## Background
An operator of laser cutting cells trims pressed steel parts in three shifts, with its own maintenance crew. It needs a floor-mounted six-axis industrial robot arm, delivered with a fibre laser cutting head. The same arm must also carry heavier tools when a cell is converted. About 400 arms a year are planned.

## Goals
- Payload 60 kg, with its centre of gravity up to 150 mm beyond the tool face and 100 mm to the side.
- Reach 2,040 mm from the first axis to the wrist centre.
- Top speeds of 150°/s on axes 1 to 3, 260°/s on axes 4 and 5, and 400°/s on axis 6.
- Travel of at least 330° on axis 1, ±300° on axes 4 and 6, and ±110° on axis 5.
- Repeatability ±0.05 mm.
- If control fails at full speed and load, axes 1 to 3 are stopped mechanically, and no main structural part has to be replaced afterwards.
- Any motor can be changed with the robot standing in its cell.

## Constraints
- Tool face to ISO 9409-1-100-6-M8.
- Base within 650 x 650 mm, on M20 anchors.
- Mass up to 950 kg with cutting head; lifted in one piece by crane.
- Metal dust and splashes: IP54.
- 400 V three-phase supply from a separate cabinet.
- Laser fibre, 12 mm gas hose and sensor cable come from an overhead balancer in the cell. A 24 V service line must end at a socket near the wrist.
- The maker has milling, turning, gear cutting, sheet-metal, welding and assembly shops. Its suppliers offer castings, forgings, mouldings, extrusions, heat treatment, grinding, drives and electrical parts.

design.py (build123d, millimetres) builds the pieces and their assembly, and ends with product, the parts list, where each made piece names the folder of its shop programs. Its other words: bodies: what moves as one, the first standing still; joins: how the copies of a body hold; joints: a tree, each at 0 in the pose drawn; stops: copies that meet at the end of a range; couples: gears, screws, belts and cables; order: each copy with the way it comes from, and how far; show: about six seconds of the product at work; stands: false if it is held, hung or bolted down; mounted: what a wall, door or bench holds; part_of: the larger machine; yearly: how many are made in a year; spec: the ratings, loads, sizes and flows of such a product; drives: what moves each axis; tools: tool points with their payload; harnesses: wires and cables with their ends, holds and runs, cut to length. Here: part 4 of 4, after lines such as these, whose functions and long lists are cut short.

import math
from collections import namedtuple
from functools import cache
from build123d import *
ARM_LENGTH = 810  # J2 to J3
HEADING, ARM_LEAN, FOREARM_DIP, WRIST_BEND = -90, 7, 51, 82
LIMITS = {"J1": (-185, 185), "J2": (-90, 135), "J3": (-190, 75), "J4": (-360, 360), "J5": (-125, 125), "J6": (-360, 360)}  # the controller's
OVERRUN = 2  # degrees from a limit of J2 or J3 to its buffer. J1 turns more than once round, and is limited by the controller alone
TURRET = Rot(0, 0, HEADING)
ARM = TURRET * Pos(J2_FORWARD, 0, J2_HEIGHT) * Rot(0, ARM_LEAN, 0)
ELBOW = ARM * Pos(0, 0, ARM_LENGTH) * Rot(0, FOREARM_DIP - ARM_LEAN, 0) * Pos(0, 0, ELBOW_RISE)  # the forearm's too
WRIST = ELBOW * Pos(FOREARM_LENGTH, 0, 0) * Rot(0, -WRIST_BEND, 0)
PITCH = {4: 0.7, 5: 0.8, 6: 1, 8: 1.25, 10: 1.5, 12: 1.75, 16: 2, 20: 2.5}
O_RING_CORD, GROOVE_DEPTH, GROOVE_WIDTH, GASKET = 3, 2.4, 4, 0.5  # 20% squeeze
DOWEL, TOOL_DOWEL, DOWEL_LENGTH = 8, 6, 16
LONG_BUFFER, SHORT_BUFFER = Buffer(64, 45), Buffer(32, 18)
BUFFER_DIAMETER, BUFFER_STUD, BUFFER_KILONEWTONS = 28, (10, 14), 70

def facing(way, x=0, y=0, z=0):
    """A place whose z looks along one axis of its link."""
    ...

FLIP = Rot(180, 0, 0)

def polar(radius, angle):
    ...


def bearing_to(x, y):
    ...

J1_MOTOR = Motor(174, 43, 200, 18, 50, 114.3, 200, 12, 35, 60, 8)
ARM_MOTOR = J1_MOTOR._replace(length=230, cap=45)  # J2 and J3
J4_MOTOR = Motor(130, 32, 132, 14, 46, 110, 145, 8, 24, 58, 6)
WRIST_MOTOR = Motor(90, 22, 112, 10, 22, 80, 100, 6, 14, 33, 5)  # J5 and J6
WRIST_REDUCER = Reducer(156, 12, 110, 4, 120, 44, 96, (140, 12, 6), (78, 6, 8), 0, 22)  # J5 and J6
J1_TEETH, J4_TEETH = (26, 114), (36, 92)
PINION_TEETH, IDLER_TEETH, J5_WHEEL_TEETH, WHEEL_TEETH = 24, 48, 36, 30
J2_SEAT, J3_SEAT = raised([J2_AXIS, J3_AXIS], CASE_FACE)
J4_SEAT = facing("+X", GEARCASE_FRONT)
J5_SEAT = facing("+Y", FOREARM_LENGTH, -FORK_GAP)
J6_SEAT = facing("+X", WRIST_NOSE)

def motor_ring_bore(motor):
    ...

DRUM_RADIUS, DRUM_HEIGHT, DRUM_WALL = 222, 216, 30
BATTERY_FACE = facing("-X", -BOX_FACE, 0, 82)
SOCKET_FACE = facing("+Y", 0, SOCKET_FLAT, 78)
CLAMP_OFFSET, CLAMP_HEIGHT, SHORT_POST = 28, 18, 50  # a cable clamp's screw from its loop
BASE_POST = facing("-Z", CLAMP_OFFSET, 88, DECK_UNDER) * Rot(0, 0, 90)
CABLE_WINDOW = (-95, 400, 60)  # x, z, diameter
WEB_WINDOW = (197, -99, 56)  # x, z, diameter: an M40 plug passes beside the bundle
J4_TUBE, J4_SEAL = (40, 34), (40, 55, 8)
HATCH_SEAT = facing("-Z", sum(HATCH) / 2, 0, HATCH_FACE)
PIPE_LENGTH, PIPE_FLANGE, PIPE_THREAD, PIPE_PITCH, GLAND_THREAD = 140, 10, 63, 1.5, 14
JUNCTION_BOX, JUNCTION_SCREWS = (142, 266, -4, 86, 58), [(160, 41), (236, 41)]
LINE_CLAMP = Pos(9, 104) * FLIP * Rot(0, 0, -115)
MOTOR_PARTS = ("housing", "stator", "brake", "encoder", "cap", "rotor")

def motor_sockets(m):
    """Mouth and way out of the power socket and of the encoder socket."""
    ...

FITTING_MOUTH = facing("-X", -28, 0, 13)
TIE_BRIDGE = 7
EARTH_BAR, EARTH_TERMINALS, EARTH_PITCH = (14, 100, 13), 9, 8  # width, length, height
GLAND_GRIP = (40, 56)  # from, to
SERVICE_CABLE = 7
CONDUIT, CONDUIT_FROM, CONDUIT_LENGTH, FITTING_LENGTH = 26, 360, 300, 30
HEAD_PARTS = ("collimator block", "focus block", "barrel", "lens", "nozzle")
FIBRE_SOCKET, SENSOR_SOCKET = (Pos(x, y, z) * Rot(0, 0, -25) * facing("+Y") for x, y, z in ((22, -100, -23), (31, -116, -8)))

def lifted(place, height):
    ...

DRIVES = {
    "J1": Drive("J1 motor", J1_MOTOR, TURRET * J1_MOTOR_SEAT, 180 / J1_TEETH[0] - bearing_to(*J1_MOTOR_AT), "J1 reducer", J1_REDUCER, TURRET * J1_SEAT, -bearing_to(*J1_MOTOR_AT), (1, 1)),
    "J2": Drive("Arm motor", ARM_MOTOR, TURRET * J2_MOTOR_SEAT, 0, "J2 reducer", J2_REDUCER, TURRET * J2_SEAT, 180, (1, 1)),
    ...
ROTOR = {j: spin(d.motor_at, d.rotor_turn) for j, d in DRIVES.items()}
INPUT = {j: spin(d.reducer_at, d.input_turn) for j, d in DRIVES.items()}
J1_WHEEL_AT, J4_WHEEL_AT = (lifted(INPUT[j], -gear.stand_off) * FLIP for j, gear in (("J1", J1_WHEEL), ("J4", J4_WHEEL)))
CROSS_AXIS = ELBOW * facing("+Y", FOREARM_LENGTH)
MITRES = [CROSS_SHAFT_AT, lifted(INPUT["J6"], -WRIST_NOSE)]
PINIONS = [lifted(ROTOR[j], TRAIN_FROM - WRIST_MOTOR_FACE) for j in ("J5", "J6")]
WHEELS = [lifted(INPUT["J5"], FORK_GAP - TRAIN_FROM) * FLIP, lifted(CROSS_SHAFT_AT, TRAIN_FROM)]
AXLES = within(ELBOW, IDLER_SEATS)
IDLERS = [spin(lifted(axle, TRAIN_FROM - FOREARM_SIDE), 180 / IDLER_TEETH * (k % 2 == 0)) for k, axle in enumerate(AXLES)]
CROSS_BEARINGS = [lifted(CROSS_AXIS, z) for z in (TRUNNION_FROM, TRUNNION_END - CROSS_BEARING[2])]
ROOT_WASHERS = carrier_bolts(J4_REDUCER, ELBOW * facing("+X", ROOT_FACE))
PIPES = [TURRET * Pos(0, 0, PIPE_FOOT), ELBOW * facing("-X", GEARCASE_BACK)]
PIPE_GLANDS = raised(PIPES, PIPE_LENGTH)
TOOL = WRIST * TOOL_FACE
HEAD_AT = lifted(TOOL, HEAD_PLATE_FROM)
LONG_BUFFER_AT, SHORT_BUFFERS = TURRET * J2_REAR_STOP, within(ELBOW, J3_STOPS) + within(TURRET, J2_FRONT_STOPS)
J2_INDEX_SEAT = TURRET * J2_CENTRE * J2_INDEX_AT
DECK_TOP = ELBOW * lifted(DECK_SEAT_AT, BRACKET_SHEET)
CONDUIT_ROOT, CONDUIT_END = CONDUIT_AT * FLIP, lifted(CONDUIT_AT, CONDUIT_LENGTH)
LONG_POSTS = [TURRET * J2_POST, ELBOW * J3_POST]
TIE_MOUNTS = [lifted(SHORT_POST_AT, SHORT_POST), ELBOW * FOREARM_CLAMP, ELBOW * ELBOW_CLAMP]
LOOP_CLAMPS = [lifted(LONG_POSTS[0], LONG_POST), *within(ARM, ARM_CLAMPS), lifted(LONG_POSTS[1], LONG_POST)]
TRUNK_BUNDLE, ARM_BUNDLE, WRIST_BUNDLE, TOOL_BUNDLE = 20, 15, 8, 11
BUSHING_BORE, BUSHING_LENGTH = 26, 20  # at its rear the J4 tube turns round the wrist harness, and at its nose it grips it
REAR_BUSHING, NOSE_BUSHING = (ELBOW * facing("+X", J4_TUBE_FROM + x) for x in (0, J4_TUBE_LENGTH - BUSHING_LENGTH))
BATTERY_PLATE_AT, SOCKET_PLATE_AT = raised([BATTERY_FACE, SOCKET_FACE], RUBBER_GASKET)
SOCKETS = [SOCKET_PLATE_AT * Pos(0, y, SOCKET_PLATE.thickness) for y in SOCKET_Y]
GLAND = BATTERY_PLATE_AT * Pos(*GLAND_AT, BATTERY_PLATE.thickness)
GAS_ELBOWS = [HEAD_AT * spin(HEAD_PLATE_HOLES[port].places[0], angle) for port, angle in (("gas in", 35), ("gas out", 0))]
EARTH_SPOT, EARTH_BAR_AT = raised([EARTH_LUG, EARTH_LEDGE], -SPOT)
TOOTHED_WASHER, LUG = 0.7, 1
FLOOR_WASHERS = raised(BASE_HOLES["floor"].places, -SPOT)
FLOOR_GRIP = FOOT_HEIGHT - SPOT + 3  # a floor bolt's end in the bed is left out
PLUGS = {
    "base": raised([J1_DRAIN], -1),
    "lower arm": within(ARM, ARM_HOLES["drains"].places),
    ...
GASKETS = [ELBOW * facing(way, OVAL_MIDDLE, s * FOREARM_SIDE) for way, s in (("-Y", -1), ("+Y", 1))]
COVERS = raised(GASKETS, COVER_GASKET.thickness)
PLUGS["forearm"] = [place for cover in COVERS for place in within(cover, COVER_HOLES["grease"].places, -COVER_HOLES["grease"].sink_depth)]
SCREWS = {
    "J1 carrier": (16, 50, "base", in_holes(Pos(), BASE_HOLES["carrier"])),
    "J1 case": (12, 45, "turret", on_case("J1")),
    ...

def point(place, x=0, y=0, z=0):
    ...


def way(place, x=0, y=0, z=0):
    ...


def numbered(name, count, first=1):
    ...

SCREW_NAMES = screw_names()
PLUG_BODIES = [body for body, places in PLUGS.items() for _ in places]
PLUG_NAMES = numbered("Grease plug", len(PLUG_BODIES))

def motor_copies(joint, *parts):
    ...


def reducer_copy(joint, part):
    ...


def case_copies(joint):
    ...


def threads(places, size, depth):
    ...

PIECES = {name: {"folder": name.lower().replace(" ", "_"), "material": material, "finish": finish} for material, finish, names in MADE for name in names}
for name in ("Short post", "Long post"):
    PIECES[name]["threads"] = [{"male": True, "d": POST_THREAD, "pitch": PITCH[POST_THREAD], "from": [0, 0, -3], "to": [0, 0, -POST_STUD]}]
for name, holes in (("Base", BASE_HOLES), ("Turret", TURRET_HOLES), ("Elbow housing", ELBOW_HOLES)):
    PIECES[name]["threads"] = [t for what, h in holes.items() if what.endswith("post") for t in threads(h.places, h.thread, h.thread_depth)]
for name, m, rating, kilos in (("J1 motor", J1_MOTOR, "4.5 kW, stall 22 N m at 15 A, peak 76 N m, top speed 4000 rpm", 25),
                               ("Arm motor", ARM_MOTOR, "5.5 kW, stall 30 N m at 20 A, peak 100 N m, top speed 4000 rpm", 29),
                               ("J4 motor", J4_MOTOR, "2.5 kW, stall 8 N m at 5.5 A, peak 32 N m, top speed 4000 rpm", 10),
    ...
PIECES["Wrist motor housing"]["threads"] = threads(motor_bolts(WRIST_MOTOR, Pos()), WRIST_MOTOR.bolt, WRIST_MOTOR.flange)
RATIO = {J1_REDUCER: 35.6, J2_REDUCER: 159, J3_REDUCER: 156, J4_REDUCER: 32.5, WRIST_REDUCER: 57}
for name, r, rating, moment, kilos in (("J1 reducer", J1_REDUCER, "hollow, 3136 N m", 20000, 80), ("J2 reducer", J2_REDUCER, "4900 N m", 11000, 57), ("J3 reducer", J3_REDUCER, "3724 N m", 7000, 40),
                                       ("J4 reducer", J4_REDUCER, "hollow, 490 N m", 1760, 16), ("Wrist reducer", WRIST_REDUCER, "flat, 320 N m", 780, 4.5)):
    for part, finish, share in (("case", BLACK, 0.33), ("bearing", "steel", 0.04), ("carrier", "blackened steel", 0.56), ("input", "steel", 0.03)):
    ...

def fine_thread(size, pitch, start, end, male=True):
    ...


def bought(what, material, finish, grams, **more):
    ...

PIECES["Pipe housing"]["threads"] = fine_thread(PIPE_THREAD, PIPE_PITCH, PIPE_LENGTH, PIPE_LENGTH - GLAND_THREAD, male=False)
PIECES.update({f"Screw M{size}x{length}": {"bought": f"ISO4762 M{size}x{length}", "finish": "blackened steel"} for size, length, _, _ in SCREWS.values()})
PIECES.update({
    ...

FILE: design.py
    **{f"Mitre bearing {side}": {"bought": "BEARING 6005"} for side in ("inner", "outer")},
    **{f"Support bearing {side}": bought("sealed ball bearing 6910-2RS 50x72x12", "steel", "steel", 65) for side in ("inner", "outer")},
    "J1 lip seal": bought("radial shaft seal 75x100x10", "rubber NBR", "black rubber", 55),
    "J4 lip seal": bought("radial shaft seal 40x55x8", "rubber NBR", "black rubber", 16),
    "J5 lip seal": bought("radial shaft seal 56x72x8 with dust lip", "rubber NBR", "black rubber", 24),
    "Mitre gear": bought("hardened and ground mitre gear, module 2, 20 teeth, mounting distance 37, bore 14 with keyway", "steel", "steel", 130),
    "Mitre shim": bought("shim ring DIN 988 14x20x1", "steel", "steel", 1.2),
    "Mitre washer": bought("shaft end washer 5.3x18x2", "steel", "steel", 4),
    "Circlip": bought("circlip DIN 472 35x1.5", "spring steel", "blackened steel", 3.5, flexible=True),
    "Nose circlip": bought("circlip DIN 472 47x1.75", "spring steel", "blackened steel", 7, flexible=True),
    **{name: {"bought": f"ORING {motor_ring_bore(m)}x{O_RING_CORD}", "material": "rubber NBR"} for name, m in (("Motor O-ring", ARM_MOTOR), ("J4 motor O-ring", J4_MOTOR))},
    "Gas elbow": bought("swivel push-in elbow M10x1 for 12 mm hose", "brass", "chrome", 50, threads=fine_thread(10, 1, 0, -7)),
    "Key": bought("parallel key DIN 6885 A 5x5x12", "steel", "steel", 2),
    "Shaft washer": bought("shaft end washer 5.3x22x2", "steel", "steel", 6),
    "Axle washer": bought("shaft end washer 6.4x20x2", "steel", "steel", 4),
    "Pinion washer": bought("shaft end washer 6.4x30x2", "steel", "steel", 11),
    "Root washer": bought("hardened washer 300 HV 8.4x16x2", "steel", "blackened steel", 2.3),
    "Toothed washer": bought("serrated lock washer DIN 6798 A 6.4", "steel", "zinc steel", 0.4),  # drawn without its teeth
    "Dowel": {"bought": f"ISO2338 {DOWEL}x{DOWEL_LENGTH}"},
    "Tool dowel": {"bought": f"ISO2338 {TOOL_DOWEL}x{DOWEL_LENGTH}"},
    **{name: bought(f"single-use steel crash buffer {BUFFER_DIAMETER} x {b.length}, {BUFFER_KILONEWTONS} kN over {b.stroke} mm, {BUFFER_KILONEWTONS * b.stroke} J, with stud M{BUFFER_STUD[0]}",
                    "steel", "blackened steel", grams, threads=fine_thread(BUFFER_STUD[0], PITCH[BUFFER_STUD[0]], 0, -BUFFER_STUD[1]))
       for name, b, grams in (("Long buffer", LONG_BUFFER, 145), ("Short buffer", SHORT_BUFFER, 85))},
    "Tie mount": bought("screw mount for a cable tie 9 mm wide", "PA6", "black plastic", 5),
    "Arm clamp": bought(f"rubber-lined cable clamp {ARM_BUNDLE} mm", "steel", "zinc steel", 40),
    "Line clamp": bought(f"rubber-lined cable clamp {TOOL_BUNDLE} mm", "steel", "zinc steel", 42),
    **{name: bought(f"split cable gland M{PIPE_THREAD}x{PIPE_PITCH}, IP65, with a gel insert for a bundle of {bundle} mm", "PA6", "black plastic", 90,
                    threads=fine_thread(PIPE_THREAD, PIPE_PITCH, 0, -GLAND_THREAD)) for name, bundle in (("Trunk gland", TRUNK_BUNDLE), ("Wrist gland", WRIST_BUNDLE))},
    "Cable bushing": bought(f"cable grommet {J4_TUBE[1]} x {BUSHING_BORE}", "rubber NBR", "black rubber", 9),
    "Gripping bushing": bought(f"slit strain-relief grommet {J4_TUBE[1]} x {WRIST_BUNDLE}", "rubber NBR", "black rubber", 22),
    "Panel socket": bought("heavy-duty panel socket, size 24B, IP65, 46 crimp contacts and leading earth, 500 V 16 A, coded", "aluminium", "grey paint", 290),
    "Power socket": bought("heavy-duty modular panel socket, size 24B, IP65, 500 V, 9 crimp contacts of 40 A, 24 of 16 A and leading earth, coded", "aluminium", "grey paint", 330),
    "Earth bar": bought(f"earth terminal bar, {EARTH_TERMINALS} screw terminals to 10 mm2, with two toothed feet", "brass", "brass", 110),
    "Battery pack": bought("encoder backup battery case with four alkaline C cells, 6 V, and 1 A fuse", "ABS", "black plastic", 330),
    "Cable gland": bought("cable gland M16x1.5", "PA6", "black plastic", 10, threads=fine_thread(16, 1.5, 0, -11)),
    "Gland nut": bought("gland lock nut M16x1.5", "PA6", "black plastic", 2, threads=fine_thread(16, 1.5, 0, 5, male=False)),
    "Junction box": bought("die-cast junction box 124 x 90 x 58 with glands", "aluminium", "#b4b0aa paint", 600, threads=threads([Pos(x, y) * FLIP for x, y in JUNCTION_SCREWS], 6, 12)),
    "Conduit": bought("two-part corrugated conduit 26 mm", "PA6", "black plastic", 45),
    "Conduit fitting": bought(f"two-part strain-relief sleeve {CONDUIT} x {SERVICE_CABLE} with a bell mouth", "PA6", "grey plastic", 14),
    "Service socket": bought(f"conduit end piece {CONDUIT} mm with a capped M12 socket, 8 poles, and its moulded lead", "PA6", "grey plastic", 30),
    "Cable tie": bought("cable tie 4.8 x 200", "PA6", "white plastic", 1),
    **{f"Cutting head {part}": bought("fibre laser cutting head with gas nozzle and height sensor", *kind) for part, kind in zip(HEAD_PARTS, (
        ("aluminium", "aluminium", 480), ("aluminium", "aluminium", 250), ("steel", "#555b63 paint", 320), ("glass", "clear", 4), ("copper", "chrome", 18)))},
    "Grease plug": bought("taper plug DIN 906 M10x1", "steel", "blackened steel", 4, threads=fine_thread(10, 1, 0, -8)),  # drawn without its taper
    "Floor washer": {"bought": "ISO7089 M20", "finish": "blackened steel"},
    "Floor bolt": bought("hex head anchor bolt M20", "steel", "blackened steel", 160, hosted=True,
                         threads=[{"male": True, "d": 20, "pitch": PITCH[20], "from": [0, 0, 0], "to": [0, 0, -FLOOR_GRIP]}]),
})

HEAD_COPIES = [f"Cutting head {part}-1" for part in HEAD_PARTS]
STILL = MOTOR_PARTS[:-1]
BODIES = {
    "base": ["Base-1", reducer_copy("J1", "carrier")],
    "turret": ["Turret-1", *case_copies("J1"), *case_copies("J2"), *motor_copies("J1", *STILL), *motor_copies("J2", *STILL), "J1 O-ring-1", "J2 O-ring-1", "J1 lip seal-1",
               *numbered("Motor O-ring", 2), "Pipe housing-1", "Trunk gland-1", "Long post-1", "Arm clamp-1", "Long buffer-1", *numbered("Short buffer", 2, 3), "J2 index-1"],
    "lower arm": ["Lower arm-1", reducer_copy("J2", "carrier"), reducer_copy("J3", "carrier"), "Arm clamp-2", "Arm clamp-3"],
    "elbow": ["Elbow housing-1", *case_copies("J3"), *case_copies("J4"), *motor_copies("J3", *STILL), *motor_copies("J4", *STILL), "J3 O-ring-1", "J4 O-ring-1", "J4 lip seal-1",
              "Pipe housing-2", "Wrist gland-1", "Long post-2", "Arm clamp-4", *numbered("Short buffer", 2), "Guide bracket-1", "Guide riser-1", "Guide bar-1", "Junction box-1",
              "Conduit-1", "Conduit fitting-1", "Service socket-1", *numbered("Cable tie", 3), "Tie mount-3", "Motor O-ring-3", "J4 motor O-ring-1"],
    "forearm": ["Forearm-1", reducer_copy("J4", "carrier"), *case_copies("J5"), *motor_copies("J5", *STILL), *motor_copies("J6", *STILL), "J4 cable tube-1", "Cable bushing-1", "Gripping bushing-1",
                *numbered("Gear cover", 2), *numbered("Cover gasket", 2), "Hatch lid-1", "Trunnion-1", "Support bearing inner-1", *numbered("Cross bearing outer", 2),
                *numbered("Idler axle", 5), *numbered("Idler bearing inner", 5), *numbered("Axle washer", 5), *numbered("Motor gasket", 2), "Hatch gasket-1", "Tie mount-2",
                *numbered("Root washer", len(ROOT_WASHERS))],
    "wrist": ["Wrist housing-1", reducer_copy("J5", "carrier"), *case_copies("J6"), "Support bearing outer-1", "J5 lip seal-1", *numbered("Mitre bearing outer", 2), "Mitre spacer-1", "Nose circlip-1"],
    "flange": ["Tool flange-1", reducer_copy("J6", "carrier"), "Dowel-7", "Tool adapter-1", "Tool spacer-1", "Head plate-1", *HEAD_COPIES, *numbered("Gas elbow", 2),
               *numbered("Tool dowel", 6), "Line clamp-1"],
    "cross shaft": ["Cross shaft-1", "Wrist wheel-1", "Shaft washer-4", "Mitre gear-1", "Mitre shim-1", "Mitre washer-1", "Bearing spacer-1", *numbered("Key", 2), *numbered("Cross bearing inner", 2)],
    **{f"idler {k}": [f"Idler-{k}", f"Idler bearing outer-{k}", f"Circlip-{k}"] for k in range(1, 6)},
    **{f"{j} rotor": motor_copies(j, "rotor") + more for j, more in zip(DRIVES, (
        ["J1 pinion-1"], [reducer_copy("J2", "input")], [reducer_copy("J3", "input")], ["J4 pinion-1", "Pinion washer-1"],
        ["Wrist pinion-1", "Shaft washer-1"], ["Wrist pinion-2", "Shaft washer-2"]))},
    **{f"{j} input": [reducer_copy(j, "input"), *more] for j, more in (
        ("J1", ["J1 centre gear-1"]), ("J4", ["J4 centre gear-1"]), ("J5", ["Input shaft-1", "Key-3", "Key-4", "J5 wheel-1", "Shaft washer-3"]),
        ("J6", ["Mitre shaft-1", "Key-5", "Key-6", "Mitre gear-2", "Mitre shim-2", "Mitre washer-2", *numbered("Mitre bearing inner", 2)]))},
}
for group, (_, _, body, _) in SCREWS.items():
    BODIES[body] += SCREW_NAMES[group]
for body, plug in zip(PLUG_BODIES, PLUG_NAMES):
    BODIES[body].append(plug)
for body, dowel in zip(("base", "lower arm", "lower arm", "forearm", "wrist", "flange"), numbered("Dowel", 6)):
    BODIES[body].append(dowel)


def hinge(name, on, moves, place, limits=None, now=0):
    """A joint about the z of a place; limits are the controller's, and now is where the robot stands within them."""
    joint = {"name": name, "type": "hinge", "on": on, "moves": moves, "at": point(place), "axis": way(place, z=1)}
    return {**joint, "range": [limit - now for limit in limits]} if limits else joint


def gear_pair(follows, drive, ratio, wheel, driver):
    return {"follows": follows, "drive": drive, "ratio": ratio, "between": [wheel, driver]}


def reduction(follows, joint, sense=1):
    return {**gear_pair(follows, joint, sense * RATIO[DRIVES[joint].reducer], reducer_copy(joint, "input"), reducer_copy(joint, "carrier")), "unit": True}


JOINTS = [
    hinge("J1", "base", "turret", Pos(0, 0, DRUM_HEIGHT), LIMITS["J1"]),
    hinge("J2", "turret", "lower arm", TURRET * J2_SEAT, LIMITS["J2"], ARM_LEAN),
    hinge("J3", "lower arm", "elbow", ELBOW * J3_SEAT, LIMITS["J3"], FOREARM_DIP - ARM_LEAN),
    hinge("J4", "elbow", "forearm", ELBOW * J4_SEAT, LIMITS["J4"]),
    # The cutting head has all of this range while J6 keeps its nozzle away from the forearm.
    hinge("J5", "forearm", "wrist", ELBOW * J5_SEAT, LIMITS["J5"], -WRIST_BEND),
    hinge("J6", "wrist", "flange", WRIST * J6_SEAT, LIMITS["J6"]),
    *(hinge(f"{j} rotor", on, f"{j} rotor", ROTOR[j]) for j, on in zip(DRIVES, ("turret", "turret", "elbow", "elbow", "forearm", "forearm"))),
    *(hinge(f"{j} input", on, f"{j} input", INPUT[j]) for j, on in (("J1", "turret"), ("J4", "elbow"), ("J5", "forearm"), ("J6", "wrist"))),
    *(hinge(f"idler {k}", "forearm", f"idler {k}", place) for k, place in enumerate(IDLERS, 1)),
    hinge("cross shaft", "forearm", "cross shaft", CROSS_BEARINGS[0]),
]
RANGES = {joint["name"]: joint.get("range") for joint in JOINTS}
STOPS = [{"joint": joint, "at": RANGES[joint][end] + (OVERRUN if end else -OVERRUN), "between": ["Lower arm-1", buffer]}
         for joint, buffers in (("J2", ("Long buffer-1", "Short buffer-3")), ("J3", ("Short buffer-1", "Short buffer-2"))) for end, buffer in enumerate(buffers)]
COUPLES = [
    reduction("J1 input", "J1"),
    gear_pair("J1 rotor", "J1 input", -J1_TEETH[1] / J1_TEETH[0], "J1 pinion-1", "J1 centre gear-1"),
    reduction("J2 rotor", "J2"),
    reduction("J3 rotor", "J3", -1),
    reduction("J4 input", "J4"),
    gear_pair("J4 rotor", "J4 input", -J4_TEETH[1] / J4_TEETH[0], "J4 pinion-1", "J4 centre gear-1"),
    reduction("J5 input", "J5"),
    gear_pair("idler 1", "J5 input", J5_WHEEL_TEETH / IDLER_TEETH, "Idler-1", "J5 wheel-1"),
    gear_pair("idler 2", "idler 1", -1, "Idler-2", "Idler-1"),
    gear_pair("idler 3", "idler 2", -1, "Idler-3", "Idler-2"),
    gear_pair("J5 rotor", "idler 3", -IDLER_TEETH / PINION_TEETH, "Wrist pinion-1", "Idler-3"),
    reduction("J6 input", "J6"),
    # The mitre pair is a differential: the J6 motor also turns the cross shaft one to one with J5, so that the flange stands while the wrist bends.
    gear_pair("cross shaft", "J6 input", -1, "Mitre gear-1", "Mitre gear-2"),
    gear_pair("idler 4", "cross shaft", -WHEEL_TEETH / IDLER_TEETH, "Idler-4", "Wrist wheel-1"),
    gear_pair("idler 5", "idler 4", -1, "Idler-5", "Idler-4"),
    gear_pair("J6 rotor", "idler 5", -IDLER_TEETH / PINION_TEETH, "Wrist pinion-2", "Idler-5"),
]
JOINS = [[a, b, "press"] for a, b in (
    ("J1 cable tube-1", reducer_copy("J1", "carrier")), ("J4 cable tube-1", reducer_copy("J4", "carrier")),
    ("J1 lip seal-1", "Turret-1"), ("J4 lip seal-1", "Elbow housing-1"), ("J5 lip seal-1", "Wrist housing-1"), ("Support bearing outer-1", "Wrist housing-1"),
    *((f"Dowel-{j[1]}", reducer_copy(j, "carrier")) for j in DRIVES), ("Dowel-7", "Tool flange-1"),
    *zip(numbered("Tool dowel", 6), ["Tool spacer-1"] * 4 + ["Head plate-1"] * 2),
    ("Cable bushing-1", "J4 cable tube-1"), ("Gripping bushing-1", "J4 cable tube-1"), *((ring, "Mitre shaft-1") for ring in numbered("Mitre bearing inner", 2)),
    *((f"Idler bearing outer-{k}", f"Idler-{k}") for k in range(1, 6)))]
JOINS += [[f"Circlip-{k}", f"Idler-{k}", "snap"] for k in range(1, 6)] + [["Nose circlip-1", "Wrist housing-1", "snap"]]
JOINS += [[tie, held, "tie"] for tie, beside in zip(numbered("Cable tie", 3), ("Conduit fitting-1", "Conduit-1", "Service socket-1")) for held in ("Guide bar-1", beside)]


def put(names, place=None, travel=60):
    """A step that brings copies in along the z of a place; from below it if travel is negative."""
    step = {"put": [names] if isinstance(names, str) else names}
    return {**step, "from": way(place, z=math.copysign(1, travel)), "travel": abs(travel)} if place else step


def put_each(names, places, travel):
    """One step for each way that these copies come from."""
    ways = {}
    for name, place in zip(names, places):
        ways.setdefault(tuple(round(v, 3) for v in way(place, z=1)), ([], place))[0].append(name)
    return [put(same, place, travel) for same, place in ways.values()]


def fasten(*groups, beyond=2):
    return [step for group in groups for step in put_each(SCREW_NAMES[group], SCREWS[group][3], SCREWS[group][1] + beyond)]


def aside(name, steps, place, travel):
    return [{"group": name, "steps": steps}, put("@" + name, place, travel)]


def reducer_unit(joint):
    parts = ["carrier"] if DRIVES[joint].motor is ARM_MOTOR else ["carrier", "input"]
    steps = [put(case_copies(joint) + [reducer_copy(joint, part) for part in parts]), put(f"Dowel-{joint[1]}", INPUT[joint], 20)]
    return steps if DRIVES[joint].reducer is WRIST_REDUCER else steps + [put(f"{joint} O-ring-1", INPUT[joint], -90)]


def arm_motor_steps(joint):
    on_bench = [put(motor_copies(joint)), put(reducer_copy(joint, "input"), ROTOR[joint]), *fasten(f"{joint} input")]
    return [put(f"Motor O-ring-{joint[1]}", ROTOR[joint], -260), *aside(f"{joint} motor", on_bench, ROTOR[joint], -200), *fasten(f"{joint} motor")]


def from_the_side(names, places, lift, centre, travel=150):
    """Copies that come in sideways toward the z of centre, and then along their own."""
    steps = []
    for name, place in zip(names, places):
        x, y, _ = (centre.inverse() * place).position
        steps.append({"put": [name], "path": [way(place, z=lift), way(centre, *polar(travel, bearing_to(x, y)))]})
    return steps


def past_the_collar(group, pipe, *away):
    """A pipe housing's screws come down outside its collar, and in to their holes."""
    return [{**step, "path": [*step["path"], *away]} for step in from_the_side(SCREW_NAMES[group], SCREWS[group][3], SCREWS[group][1] + 2, pipe, 6)]


def mitre_steps(k, key):
    at = MITRES[k - 1]
    return [put(f"Mitre shim-{k}", at, -30), put(numbered("Key", 2, key), at * facing("+X"), 10), put(f"Mitre gear-{k}", at, -30), put(f"Mitre washer-{k}", at, -30)]


def bearing(name, k):
    return [f"{name} bearing {side}-{k}" for side in ("inner", "outer")]


def wrist_motor_steps(joint, *to_hatch):
    at = DRIVES[joint].motor_at
    return [{"group": f"{joint} motor", "steps": [put(motor_copies(joint)), put(f"Motor gasket-{DRIVES[joint].copy[0]}", at)]},
            {"put": [f"@{joint} motor"], "path": [way(at, z=-37), *to_hatch, way(ELBOW, z=-150)]}, *fasten(f"{joint} motor")]


UP = Pos()
ORDER = [
    put("Base-1"),
    *aside("turret", [
        put("Turret-1"), put("J1 lip seal-1", UP, -60),
        *aside("J1 reducer", [*reducer_unit("J1"), put("J1 cable tube-1", UP, 160), put("J1 centre gear-1", UP, 60), *fasten("J1 wheel")], UP, -80),
        *fasten("J1 case")], UP, 120),
    # What is screwed in from below comes first; then the base is bolted down, before any weight overhangs it.
    *fasten("J1 carrier"), put("Short post-1", BASE_POST, 20), put("Tie mount-1", BASE_POST, 15), *fasten("base clamps"),
    *from_the_side(numbered("Floor washer", 8), FLOOR_WASHERS, 20, UP), *from_the_side(numbered("Floor bolt", 8), FLOOR_WASHERS, 85, UP),
    {"put": ["Pipe housing-1"], "path": [way(UP, z=5), way(TURRET, x=-360)]}, *past_the_collar("turret pipe", PIPES[0], way(UP, z=140), way(TURRET, x=-360)),
    put("Long buffer-1", LONG_BUFFER_AT, 30), put(numbered("Short buffer", 2, 3), SHORT_BUFFERS[2], 20), put("J2 index-1", J2_INDEX_SEAT), *fasten("J2 index"),
    put("Motor O-ring-1", UP, 400),
    *aside("J1 motor", [put(motor_copies("J1")), put("J1 pinion-1", ROTOR["J1"]), *fasten("J1 pinion")], UP, 200), *fasten("J1 motor"),
    *aside("J2 reducer", reducer_unit("J2"), INPUT["J2"], 120), *fasten("J2 case"),
    # Each motor goes on before the link that its brake holds.
    *arm_motor_steps("J2"),
    put("Lower arm-1", INPUT["J2"], 100), *fasten("J2 carrier"),
    *aside("elbow", [put("Elbow housing-1"), put("J4 lip seal-1", INPUT["J4"], 100), *aside("J3 reducer", reducer_unit("J3"), INPUT["J3"], 120), *fasten("J3 case"),
                     *arm_motor_steps("J3"), *put_each(numbered("Short buffer", 2), SHORT_BUFFERS, 30)], INPUT["J3"], -100),
    *fasten("J3 carrier"),
    *aside("J4 reducer", [*reducer_unit("J4"), put("J4 cable tube-1", INPUT["J4"], -230), put("Cable bushing-1", INPUT["J4"], -40),
                          put("J4 centre gear-1", J4_WHEEL_AT, 70), *fasten("J4 wheel")], INPUT["J4"], 110), *fasten("J4 case"),
    put("Pipe housing-2", PIPES[1], 30), *past_the_collar("elbow pipe", PIPES[1], way(PIPES[1], z=380)), put("J4 motor O-ring-1", PIPES[1]),
    *aside("J4 motor", [put(motor_copies("J4")), put("J4 pinion-1", ROTOR["J4"]), put("Pinion washer-1", ROTOR["J4"]), *fasten("J4 pinion")], ROTOR["J4"], -100), *fasten("J4 motor"),
    # The wrist harness is drawn in from behind, its small plugs first, and is gripped while the tube's nose stands free.
    put("Tie mount-3", ELBOW, 20), *fasten("elbow tie"), put("Gripping bushing-1", INPUT["J4"], 30),
    *aside("forearm", [
        put("Forearm-1"), *wrist_motor_steps("J5", way(ELBOW, x=38)), *wrist_motor_steps("J6"),
        *({"put": names, "path": [way(ELBOW, y=-18), way(ELBOW, z=-150)]} for names in (["Tie mount-2"], SCREW_NAMES["forearm clamps"])),
        {"group": "wrist", "steps": [put("Wrist housing-1"), put(bearing("Support", 1), CROSS_AXIS), put("J5 lip seal-1", CROSS_AXIS),
                                     *aside("J5 reducer", reducer_unit("J5"), CROSS_AXIS, -60), *fasten("J5 carrier")]},
        {"put": ["@wrist"], "path": [way(ELBOW, y=5), way(ELBOW, x=200)]},
        *aside("input shaft", [put("Input shaft-1"), put(numbered("Key", 2, 3), INPUT["J5"] * facing("+X"), 10)], INPUT["J5"], -50),
        *aside("trunnion", [
            put("Trunnion-1"), put(bearing("Cross", 1), CROSS_AXIS, -30), put("Bearing spacer-1", CROSS_AXIS, 50), put(bearing("Cross", 2), CROSS_AXIS, 30),
            put("Cross shaft-1", CROSS_AXIS, -70), *mitre_steps(1, 1), *fasten("cross mitre")], CROSS_AXIS, 110),
        # The wrist finds its place in both cheeks before either is tightened.
        *fasten("J5 case", "trunnion"),
        *aside("mitre shaft", [put("Mitre shaft-1"), put(bearing("Mitre", 1), TOOL, -40), put("Mitre spacer-1", TOOL, 50), put(bearing("Mitre", 2), TOOL, 40),
                               *mitre_steps(2, 5), *fasten("J6 mitre")], TOOL, 90),
        put("Nose circlip-1", TOOL, 30),
        *aside("J6 reducer", [*reducer_unit("J6"), put("Tool flange-1", TOOL), *fasten("J6 carrier")], TOOL, 40), *fasten("J6 case"),
        *put_each([*numbered("Wrist pinion", 2), "J5 wheel-1", "Wrist wheel-1"], PINIONS + WHEELS, 30), *put_each(numbered("Shaft washer", 4), PINIONS + WHEELS, 20),
        *fasten("J5 pinion", "J6 pinion", "J5 wheel", "J6 wheel"),
        *put_each(numbered("Idler axle", 5), AXLES, 30),
        *(step for k, axle in enumerate(AXLES, 1)
          for step in aside(f"idler {k}", [put(f"Idler-{k}"), put(bearing("Idler", k), axle, 20), put(f"Circlip-{k}", axle, 10)], axle, 30)),
        *put_each(numbered("Axle washer", 5), AXLES, 20), *fasten("axles")], INPUT["J4"], 130),
    # The forearm stands over its root screws, so they take an L-key.
    *from_the_side(numbered("Root washer", len(ROOT_WASHERS)), ROOT_WASHERS, 5, INPUT["J4"]), *from_the_side(SCREW_NAMES["J4 carrier"], ROOT_WASHERS, 37, INPUT["J4"]),
    *put_each(numbered("Cover gasket", 2), GASKETS, 50), *put_each(numbered("Gear cover", 2), COVERS, 50), *fasten("covers"),
    *put_each(PLUG_NAMES, sum(PLUGS.values(), []), 40),
    *put_each(numbered("Long post", 2), LONG_POSTS, 20), put("Earth bar-1", SOCKET_FACE), *fasten("earth bar"), put("Socket gasket-1", SOCKET_FACE),
    # Here the arm's harness is drawn in. Clamps and glands are closed round it, and the plates come last.
    *put_each(numbered("Arm clamp", 4), LOOP_CLAMPS, 15), *fasten("turret clamps", "lower arm clamps", "elbow clamps"),
    *put_each(["Trunk gland-1", "Wrist gland-1"], PIPE_GLANDS, 20),
    *aside("socket plate", [put("Socket plate-1"), put(["Panel socket-1", "Power socket-1"], SOCKET_FACE), *fasten("sockets")], SOCKET_FACE, 60), *fasten("socket plate"),
    put("Toothed washer-1", EARTH_SPOT), *fasten("earth", beyond=50), put("Battery gasket-1", GLAND),
    *aside("battery plate", [put("Battery plate-1"), put("Cable gland-1", GLAND), put("Gland nut-1", GLAND, -20), put("Battery pack-1", GLAND, -20), *fasten("battery")], GLAND, 60),
    *fasten("battery plate"),
    put("Hatch gasket-1", ELBOW * HATCH_SEAT, 30), put("Hatch lid-1", ELBOW * HATCH_SEAT, 30), *fasten("hatch"),
    put("J1 index-1", GLAND), *fasten("J1 index"),
    *aside("line guide", [put("Guide bracket-1"), put("Junction box-1", ELBOW), *fasten("junction box"), put("Guide riser-1", ELBOW), put("Guide bar-1", ELBOW), *fasten("bar")], ELBOW, 60),
    *fasten("bracket"),
    put("Dowel-7", TOOL, 20),
    *aside("tool", [put("Head plate-1"), put(numbered("Tool dowel", 2, 5), TOOL, -20), put(HEAD_COPIES, TOOL, -80), *fasten("head"),
                    *aside("spacer", [put("Tool spacer-1"), put(numbered("Tool dowel", 2), TOOL, -20), put(numbered("Tool dowel", 2, 3), TOOL, 20)], TOOL, -30), *fasten("head plate"),
                    put("Tool adapter-1", TOOL, -30), *fasten("spacer"), *put_each(numbered("Gas elbow", 2), GAS_ELBOWS, 20)], TOOL, 40),
    *from_the_side(SCREW_NAMES["adapter"], SCREWS["adapter"][3], 30, TOOL),
    # The clamp is closed round the head's lines. The service socket's lead goes through conduit and fitting with its bare end, and is then screwed into the junction box's terminals.
    put("Line clamp-1", TOOL, -15), *fasten("line clamp"),
    put("Conduit-1", ELBOW), put(["Conduit fitting-1", "Service socket-1"], ELBOW), {"put": numbered("Cable tie", 3), "in_place": "tied"},
]

# Supply, from the controller's cabinet through the two panel sockets:
#   motor power, 400 V three-phase from one amplifier channel each, at the stall currents below; 1.5 N m/A makes 360 V at the top speed of J1 to J3;
#   brakes, 90 V from the brake outputs, 0.4 A each, beside the motor cores;
#   encoders, 5 V from the servo card, 0.3 A each, and a serial pair each;
#   encoder backup, 6 V from the battery pack through two splices to all six, whether the sockets are plugged or not;
#   earth, from the leading contact of each socket to the bar on the base, and from there to each motor.
# All six cores of an encoder lie inside a screen and a 600 V jacket, and the screens are earthed at the bar and at the encoders.
# The cabinet holds the breaker and the fuses of these rails. Its two-channel stop circuit cuts motor power and brake supply, and the spring brakes close.
MOTOR_CABLES = {"J1": (4, 15), "J2": (6, 20), "J3": (6, 20), "J4": (1, 5.5), "J5": (0.5, 3.5), "J6": (0.5, 3.5)}  # mm2, A
MOTOR_PLUGS = {J1_MOTOR: ("M23 6", "M12 8"), ARM_MOTOR: ("M40 6", "M12 8"), J4_MOTOR: ("M23 6", "M12 8"), WRIST_MOTOR: ("Mini-Fit 2x3", "Micro-Fit 2x4")}
ENCODER_CORES = [("+5V", "red", 0.3), ("0V", "black", 0.3), ("{} SD", "green", 0.01), ("{} SDN", "yellow", 0.01), ("+6VB", "orange", 0.01), ("0VB", "violet", 0.01),
                 ("PE", "screen", 0), ("PE", "screen", 0)]  # by pin; the last is the serial pair's own screen
# The wrist harness parts from the arm's at four plug pairs under the elbow's pipe housing: kind, y and z
INLINE_X, INLINE = 100, {"mJ5": ("M17 7", 14, -64), "mJ6": ("M17 7", -14, -64), "eJ5": ("M12 8", -38, -54), "eJ6": ("M12 8", -38, -78)}
SERVICE_LINE = {"kind": "black PUR sensor cable", "d": SERVICE_CABLE, "amps": 0.2}
SOCKET_COPIES = {"signal": "Panel socket-1", "power": "Power socket-1"}


def clamp_hold(copy, place):
    return {"by": copy, "after": copy, "at": point(place, 0, CLAMP_OFFSET, CLAMP_HEIGHT), "along": way(place, x=1)}


def tie_hold(k, bundle):
    place = TIE_MOUNTS[k - 1]
    return {"tie": f"Tie mount-{k}", "at": point(place, 0, CLAMP_OFFSET, TIE_BRIDGE + bundle / 2), "along": way(place, x=1)}


def gland_hold(copy, place, height=sum(GLAND_GRIP) / 2):
    return {"by": copy, "after": copy, "at": point(place, z=height), "along": way(place, z=1)}


def line_end(copy, by, place, **more):
    """A line that leaves along the z of a place."""
    return {"on": copy, "by": by, "at": point(place), "out": way(place, z=1), **more}


def motor_end(joint, k):
    d = DRIVES[joint]
    at, out = motor_sockets(d.motor)[k]
    return {"on": motor_copies(joint, "cap" if k and d.motor is not WRIST_MOTOR else "housing")[0], "at": point(d.motor_at, *at), "out": way(d.motor_at, *out),
            "row": way(d.motor_at, y=1), "by": MOTOR_PLUGS[d.motor][k], "keyed": f"marked {joint}, and by its length"}


def inline_end(name, side, **more):
    by, y, z = INLINE[name]
    return {"by": by, "body": "elbow", "at": point(ELBOW, INLINE_X, y, z), "out": way(ELBOW, x=side), "keyed": f"coded for {name[1:]}", **more}


def bar_end(*terminals):
    places = [EARTH_BAR_AT * facing("+X", EARTH_BAR[0] / 2, EARTH_PITCH * (k - (EARTH_TERMINALS - 1) / 2), 7) for k in terminals]
    return line_end("Earth bar-1", "ferrule", places[len(places) // 2], pins={str(pin): point(place) for pin, place in enumerate(places, 1)})


def core(net, start, finish, size, colour, amps, volts=""):
    return [net, start, finish, f"{size} mm2 {colour} PTFE torsion flex{volts}", amps]


def drive_wires(joint, *sources):
    """Three phases, earth and brake, from these six pins to the motor's plug."""
    size, amps = MOTOR_CABLES[joint]
    brake = 0.5 if DRIVES[joint].motor is ARM_MOTOR else 0.25
    cores = [("{} U", size, "brown", amps), ("{} V", size, "black", amps), ("{} W", size, "grey", amps), ("PE", size, "green-yellow", 0), ("{} BK+", brake, "white", 0.4), ("{} BK-", brake, "blue", 0.4)]
    return [core(net.format(joint), source, f"m{joint}.{pin}", *kind, " 600 V") for pin, (source, (net, *kind)) in enumerate(zip(sources, cores), 1)]


def encoder_cores(joint, pins, supply, first=0):
    """The cores on these pins of an encoder; supply is the size of the 5 V pair, and first how many pins come before them at the other end."""
    return [[net.format(joint), str(first + pin), str(pin), f"{colour} {supply if pin < 3 else 0.08} mm2", amps] for pin, (net, colour, amps) in enumerate(ENCODER_CORES, 1) if pin in pins]

def base_wires(joint, k):
    """A drive's cores from the power socket, and the tails of its encoder cable from where the jacket ends."""
    tails = [*(f"signal.{4 * k + pin}" for pin in range(1, 5)), "plus.1", "minus.1", "screens.1", "screens.1"]
    return [*drive_wires(joint, *(f"power.{3 * k + pin}" for pin in (1, 2, 3)), f"earth.{k + 1}", *(f"power.{18 + 2 * k + pin}" for pin in (1, 2))),
            *([net, f"jackets.{pin}", tail, kind.replace("screen", "clear") + " PTFE flex", amps] for (net, pin, _, kind, amps), tail in zip(encoder_cores(joint, range(1, 9), 0.34, 8 * k), tails))]


def sleeved(*via):
    return {"via": list(via), "cover": "sleeve"}


HARNESSES = [{
    "name": "Arm", "after": "Socket gasket-1",
    "ends": {
        **{name: line_end(copy, "mould", lifted(place, -16), fitted_in_place=True) for (name, copy), place in zip(SOCKET_COPIES.items(), SOCKETS)},
        **{f"{kind}{joint}": motor_end(joint, k) for joint in ("J1", "J2", "J3", "J4") for k, kind in enumerate("me")},
        **{name: inline_end(name, 1, mates=f"Wrist.{name} inlet") for name in INLINE},
        "earth": bar_end(*range(1, 8)),
        "cells": line_end("Battery pack-1", "JST XH 2", BATTERY_PLATE_AT * Pos(-50, 0, -30) * FLIP, row=way(BATTERY_FACE, x=1)),
        "jackets": {"by": "strip", "at": [6, 145, 86], "along": [0, 1, 0]},
        **{name: {"by": "splice", "at": [x, 140, 100], "along": [1, 0, 0]} for name, x in (("plus", -85), ("minus", -60), ("screens", -35))},
    },
    "holds": {
        "base": tie_hold(1, TRUNK_BUNDLE), "turret": gland_hold("Trunk gland-1", PIPE_GLANDS[0]),
        **{f"loop{k}": clamp_hold(f"Arm clamp-{k}", place) for k, place in enumerate(LOOP_CLAMPS, 1)},
        "turret fork": {"at": point(TURRET, 0, 0, 545), "along": way(TURRET, z=1)},
        "elbow fork": {"at": point(ELBOW, WEB_WINDOW[0], 55, WEB_WINDOW[1]), "along": way(ELBOW, y=-1)},
    },
    "runs": [
        sleeved("power", 195, "base"), sleeved("signal", 130, "jackets", 63, "base"), sleeved("earth", 175, [-45, 185, 70], "base"),
        ["cells", 250, [-150, 80, 75], "plus", 25, "minus", 25, "screens", 65, "jackets"],
        # Through J1 the cores and cables lie loose, so that each twists by itself: 450 degrees a metre along the axis, where the encoder cables bear 500.
        ["base", 520, [0, 22, 90], [0, 0, 160], [0, 0, 400], "turret"], sleeved("turret", 25, "turret fork"),
        sleeved("turret fork", 325, point(TURRET, 40, -15, 585), point(TURRET, 75, -50, 490), point(TURRET, 75, -95, 445), "mJ1"),
        ["turret fork", 250, point(TURRET, 50, -25, 595), point(TURRET, 110, -80, 630), "eJ1"],
        sleeved("turret fork", 220, point(TURRET, 45, -15, 590), point(TURRET, 120, -30, 570), "mJ2"),
        ["turret fork", 350, point(TURRET, 60, -35, 570), point(TURRET, 120, -170, 525), "eJ2"],
        sleeved("turret fork", 735, point(TURRET, -45, 0, 590), point(TURRET, -92, 5, 490), point(TURRET, CABLE_WINDOW[0], 83, CABLE_WINDOW[1]),
                point(TURRET, -70, 230, 370), point(TURRET, 60, 290, 350), "loop1"),
        sleeved("loop1", 600, point(ARM, 0, 300, 0), "loop2"), sleeved("loop2", 292, "loop3"),
        sleeved("loop3", 610, point(ARM, -20, 310, ARM_LENGTH + 10), "loop4"),
        sleeved("loop4", 285, point(ELBOW, 200, 230, -96), point(ELBOW, WEB_WINDOW[0], 130, WEB_WINDOW[1]), "elbow fork"),
        sleeved("elbow fork", 300, point(ELBOW, 195, -70, -140), point(ELBOW, 160, -45, -205), "mJ3"),
        ["elbow fork", 380, point(ELBOW, 175, -170, -170), "eJ3"],
        sleeved("elbow fork", 600, point(ELBOW, 130, -90, -125), point(ELBOW, 60, -165, -120), point(ELBOW, 45, -205, -40), point(ELBOW, 0, -165, -10), "mJ4"),
        ["elbow fork", 300, point(ELBOW, 150, -130, -110), "eJ4"],
        sleeved("elbow fork", 80, "mJ5"), sleeved("elbow fork", 105, "mJ6"), ["elbow fork", 140, "eJ5"], ["elbow fork", 130, "eJ6"],
    ],
    "cables": [{"kind": "2x0.34+4x0.08 screened twisted PTFE pairs, black 600 V torsion robot cable", "d": 4, "from": "jackets", "to": f"e{joint}", "cores": encoder_cores(joint, range(1, 9), 0.34, 8 * k)}
               for k, joint in enumerate(DRIVES)],
    "wires": [*(wire for k, joint in enumerate(DRIVES) for wire in base_wires(joint, k)), ["PE", "screens.1", "earth.7", "1.5 mm2 green-yellow flex"],
              ["+6VB", "cells.1", "plus.1", "AWG22 red", 0.06], ["0VB", "cells.2", "minus.1", "AWG22 black", 0.06]],
}, {
    "name": "Wrist", "after": SCREW_NAMES["elbow tie"][0],
    "ends": {**{f"{name} inlet": inline_end(name, -1, mates=f"Arm.{name}", after="Socket gasket-1") for name in INLINE},
             **{f"{kind}{joint}": {**motor_end(joint, k), "after": "Socket gasket-1"} for joint in ("J5", "J6") for k, kind in enumerate("me")}},
    "holds": {"elbow": tie_hold(3, WRIST_BUNDLE), "gland": gland_hold("Wrist gland-1", PIPE_GLANDS[1]), "nose": gland_hold("Gripping bushing-1", NOSE_BUSHING, BUSHING_LENGTH / 2),
              "forearm": {**tie_hold(2, WRIST_BUNDLE), "after": "Socket gasket-1"}},
    "runs": [
        *(sleeved(f"{name} inlet", length, "elbow") for name, length in zip(INLINE, (50, 60, 85, 90))),
        sleeved("elbow", 285, point(ELBOW, -80, 0, -58), point(ELBOW, -85, -12, -15), point(ELBOW, -25, -5, 10), "gland"),
        # Only this straight run on the axis twists with J4: 845 degrees a metre, where the thin screened pairs bear 1,000.
        {"via": ["gland", 445, "nose"], "cover": "braid"},
        sleeved("nose", 142, point(ELBOW, 524, 30, -6), point(ELBOW, 545, 66, -18), "forearm"),
        *(sleeved("forearm", length, point(ELBOW, 622, 40, -62), name) for name, length in (("mJ5", 180), ("eJ5", 170))),
        *(sleeved("forearm", length, point(ELBOW, 622, 45, -60), point(ELBOW, 645, -15, -62), name) for name, length in (("mJ6", 225), ("eJ6", 210))),
    ],
    "cables": [{"kind": f"2x{size} screened twisted PTFE pair, 600 V torsion robot cable", "d": 2, "from": f"e{joint} inlet", "to": f"e{joint}", "cores": encoder_cores(joint, pins, size)}
               for joint in ("J5", "J6") for pins, size in (((1, 2, 7), 0.14), ((3, 4, 8), 0.08), ((5, 6, 7), 0.08))],
    "wires": [wire for joint in ("J5", "J6") for wire in drive_wires(joint, *(f"m{joint} inlet.{pin}" for pin in range(1, 7)))],
}, *({
    "name": f"Earth of the {name} socket", "after": "Socket gasket-1",
    "ends": {"socket": line_end(copy, "ferrule", place * Pos(-48, 0, -16) * FLIP), "bar": bar_end(terminal)},
    "holds": {},
    "runs": [["socket", 150, point(place, -50, 0, -75), "bar"]],
    "wires": [["PE", "socket.1", "bar.1", f"{size} mm2 green-yellow flex"]],
} for (name, copy), place, terminal, size in zip(SOCKET_COPIES.items(), SOCKETS, (0, 8), (2.5, 6))), {
    "name": "Earth lead", "after": "Toothed washer-1",
    "ends": {"base": line_end(SCREW_NAMES["earth"][0], "ring M6", lifted(EARTH_SPOT, TOOTHED_WASHER) * facing("-X"), row=way(EARTH_SPOT, z=1)),
             "cell": {"by": "open", "at": point(GLAND, 0, 45, 130), "out": way(GLAND, z=-1)}},
    "holds": {"gland": gland_hold("Cable gland-1", GLAND, 8)},
    "runs": [["base", 285, point(BATTERY_FACE, 25, -25, -85), point(BATTERY_FACE, 50, 5, -125), "gland"], sleeved("gland", 140, "cell")],
    "wires": [["PE", "base.1", "cell.1", "10 mm2 green-yellow flex"]],
}, {
    # No line that is held on the arm follows two turns of J4 and of J6. So fibre, sensor lead and gas hose hang from the cell's overhead balancer, and are held only on the head plate;
    "name": "Tool lines", "after": SCREW_NAMES["adapter"][-1],
    "ends": {"balancer": {"by": "open", "body": "flange", "at": point(HEAD_AT, -50, 205, 22), "out": way(TOOL, 0.75, -0.4, -0.55)},
             "fibre": line_end(HEAD_COPIES[0], "fitting", HEAD_AT * FIBRE_SOCKET), "sensor": line_end(HEAD_COPIES[0], "M8 4", HEAD_AT * SENSOR_SOCKET)},
    "holds": {"plate": clamp_hold("Line clamp-1", HEAD_AT * LINE_CLAMP)},
    "runs": [["balancer", 138, "plate"], ["plate", 220, point(HEAD_AT, 46, 0, -25), "fibre"], ["plate", 212, point(HEAD_AT, 64, 15, -13), "sensor"]],
    "cables": [{"kind": "black laser delivery fibre", "d": 6, "from": "balancer", "to": "fibre"},
               {"kind": "black PUR torsion robot cable", "d": 5, "amps": 0.2, "from": "balancer", "to": "sensor"}],
}, {
    "name": "Gas supply",
    "ends": {"plate": line_end("Gas elbow-1", "fitting", GAS_ELBOWS[0] * FITTING_MOUTH),
             "balancer": {"by": "open", "body": "flange", "at": point(GAS_ELBOWS[0] * FITTING_MOUTH, z=45), "out": way(GAS_ELBOWS[0] * FITTING_MOUTH, z=-1)}},
    "holds": {},
    "runs": [["plate", 45, "balancer"]],
    "cables": [{"kind": "black PU hose 12x8", "d": 12, "from": "balancer", "to": "plate"}],
}, {
    # The guide bar brings the cell's 24 V signals from the junction box to a socket beside the wrist, for the gauge with which the nozzle is set up
    # Short leads from the bar's end on to the head plate would bind the wrist, and are left off
    "name": "Service cable", "after": SCREW_NAMES["adapter"][-1],
    "ends": {"box": line_end("Junction box-1", "screw", DECK_TOP * facing("-Y", JUNCTION_BOX[0] + 66, JUNCTION_BOX[2] - 32, 28)),
             "socket": line_end("Service socket-1", "lead", CONDUIT_END * FLIP)},
    "holds": {"bar root": gland_hold("Conduit fitting-1", CONDUIT_ROOT, 7)},
    "runs": [["box", 320, point(DECK_TOP, 235, -90, 26), point(DECK_TOP, 280, -55, 22), point(DECK_TOP, 284, 40, 18), "bar root", CONDUIT_LENGTH + 8, "socket"]],
    "cables": [{**SERVICE_LINE, "from": "box", "to": "socket"}],
}, {
    "name": "Service supply",
    "ends": {"box": line_end("Junction box-1", "lead", DECK_TOP * facing("-X", JUNCTION_BOX[0] - 24, JUNCTION_BOX[2] + 44, JUNCTION_BOX[4] - 14)),
             "balancer": {"by": "open", "body": "elbow", "at": point(DECK_TOP, 72, 92, -8), "out": way(ELBOW, 0, -0.7, 0.7)}},
    "holds": {},
    "runs": [["box", 100, "balancer"]],
    "cables": [{**SERVICE_LINE, "from": "balancer", "to": "box"}],
}, {
    "name": "Cutting gas",
    "ends": {"feed": line_end("Gas elbow-2", "fitting", GAS_ELBOWS[1] * FITTING_MOUTH),
             "head": {"on": HEAD_COPIES[0], "by": "fitting", "at": point(HEAD_AT, -8, -106, -12), "out": way(TOOL, -0.5, 0.6, -0.6)}},
    "holds": {},
    "runs": [["feed", 350, point(HEAD_AT, -110, 58, -34), point(HEAD_AT, -145, 5, -69), point(HEAD_AT, -90, -30, -69), "head"]],
    "cables": [{"kind": "black PU hose 12x8", "d": 12, "from": "feed", "to": "head"}],
}]

product = {
    "name": "Six-axis precision robot arm, 60 kg, with laser cutting head",
    "yearly": 400,
    "pieces": PIECES,
    "bodies": BODIES,
    "joins": JOINS,
    "joints": JOINTS,
    "stops": STOPS,
    "couples": COUPLES,
    # Rated: stall torque x ratio x 0.8 for the reducer and 0.98 for each mesh, or the reducer's rating where that is less. Peak: 2.5 x rated. Speed: the top of a move.
    "drives": [{"joint": j, "by": motor_copies(j, "stator", "rotor"), "rated": rated, "peak": 2.5 * rated, "speed": speed, "brake": True, **more}
               for j, rated, speed, more in (("J1", 2690, 150, {}), ("J2", 3800, 150, {}), ("J3", 3720, 150, {}), ("J4", 490, 260, {}), ("J5", 252, 260, {}),
                                             ("J6", 210, 400, {"with": "J5"}))],
    "tools": [{"on": "Tool flange-1", "at": point(TOOL), "payload_kg": 60}],
    "harnesses": HARNESSES,
    "order": ORDER,
    "show": [
        {"move": {"J1": -30, "J2": 22, "J3": -36, "J5": 45}, "seconds": 1.3},
        {"move": {"J1": 20, "J2": 22, "J3": -36, "J4": 25, "J5": 45, "J6": -35}, "seconds": 1.3, "steady": True},
        {"move": {"J1": 20, "J2": 38, "J3": -64, "J4": 0, "J5": 57, "J6": 0}, "seconds": 0.9, "steady": True},
        {"move": {"J1": -30, "J2": 38, "J3": -64, "J4": -25, "J5": 57, "J6": 35}, "seconds": 1.3, "steady": True},
        {"move": {"J1": -10, "J2": 0, "J3": -96, "J4": 0, "J5": 127, "J6": 0}, "seconds": 1},
        {"move": {"J1": 0, "J2": 0, "J3": 0, "J4": 0, "J5": 0, "J6": 0}, "seconds": 1.2},
    ],
    "stands": False,
    "part_of": "laser cutting cell",
    "mounted": ["Base-1"],
    "spec": {"grams": 826000, "volts": 400, "ip": 54, "mates": [["Tool flange-1", "PCD 100"]]},
}
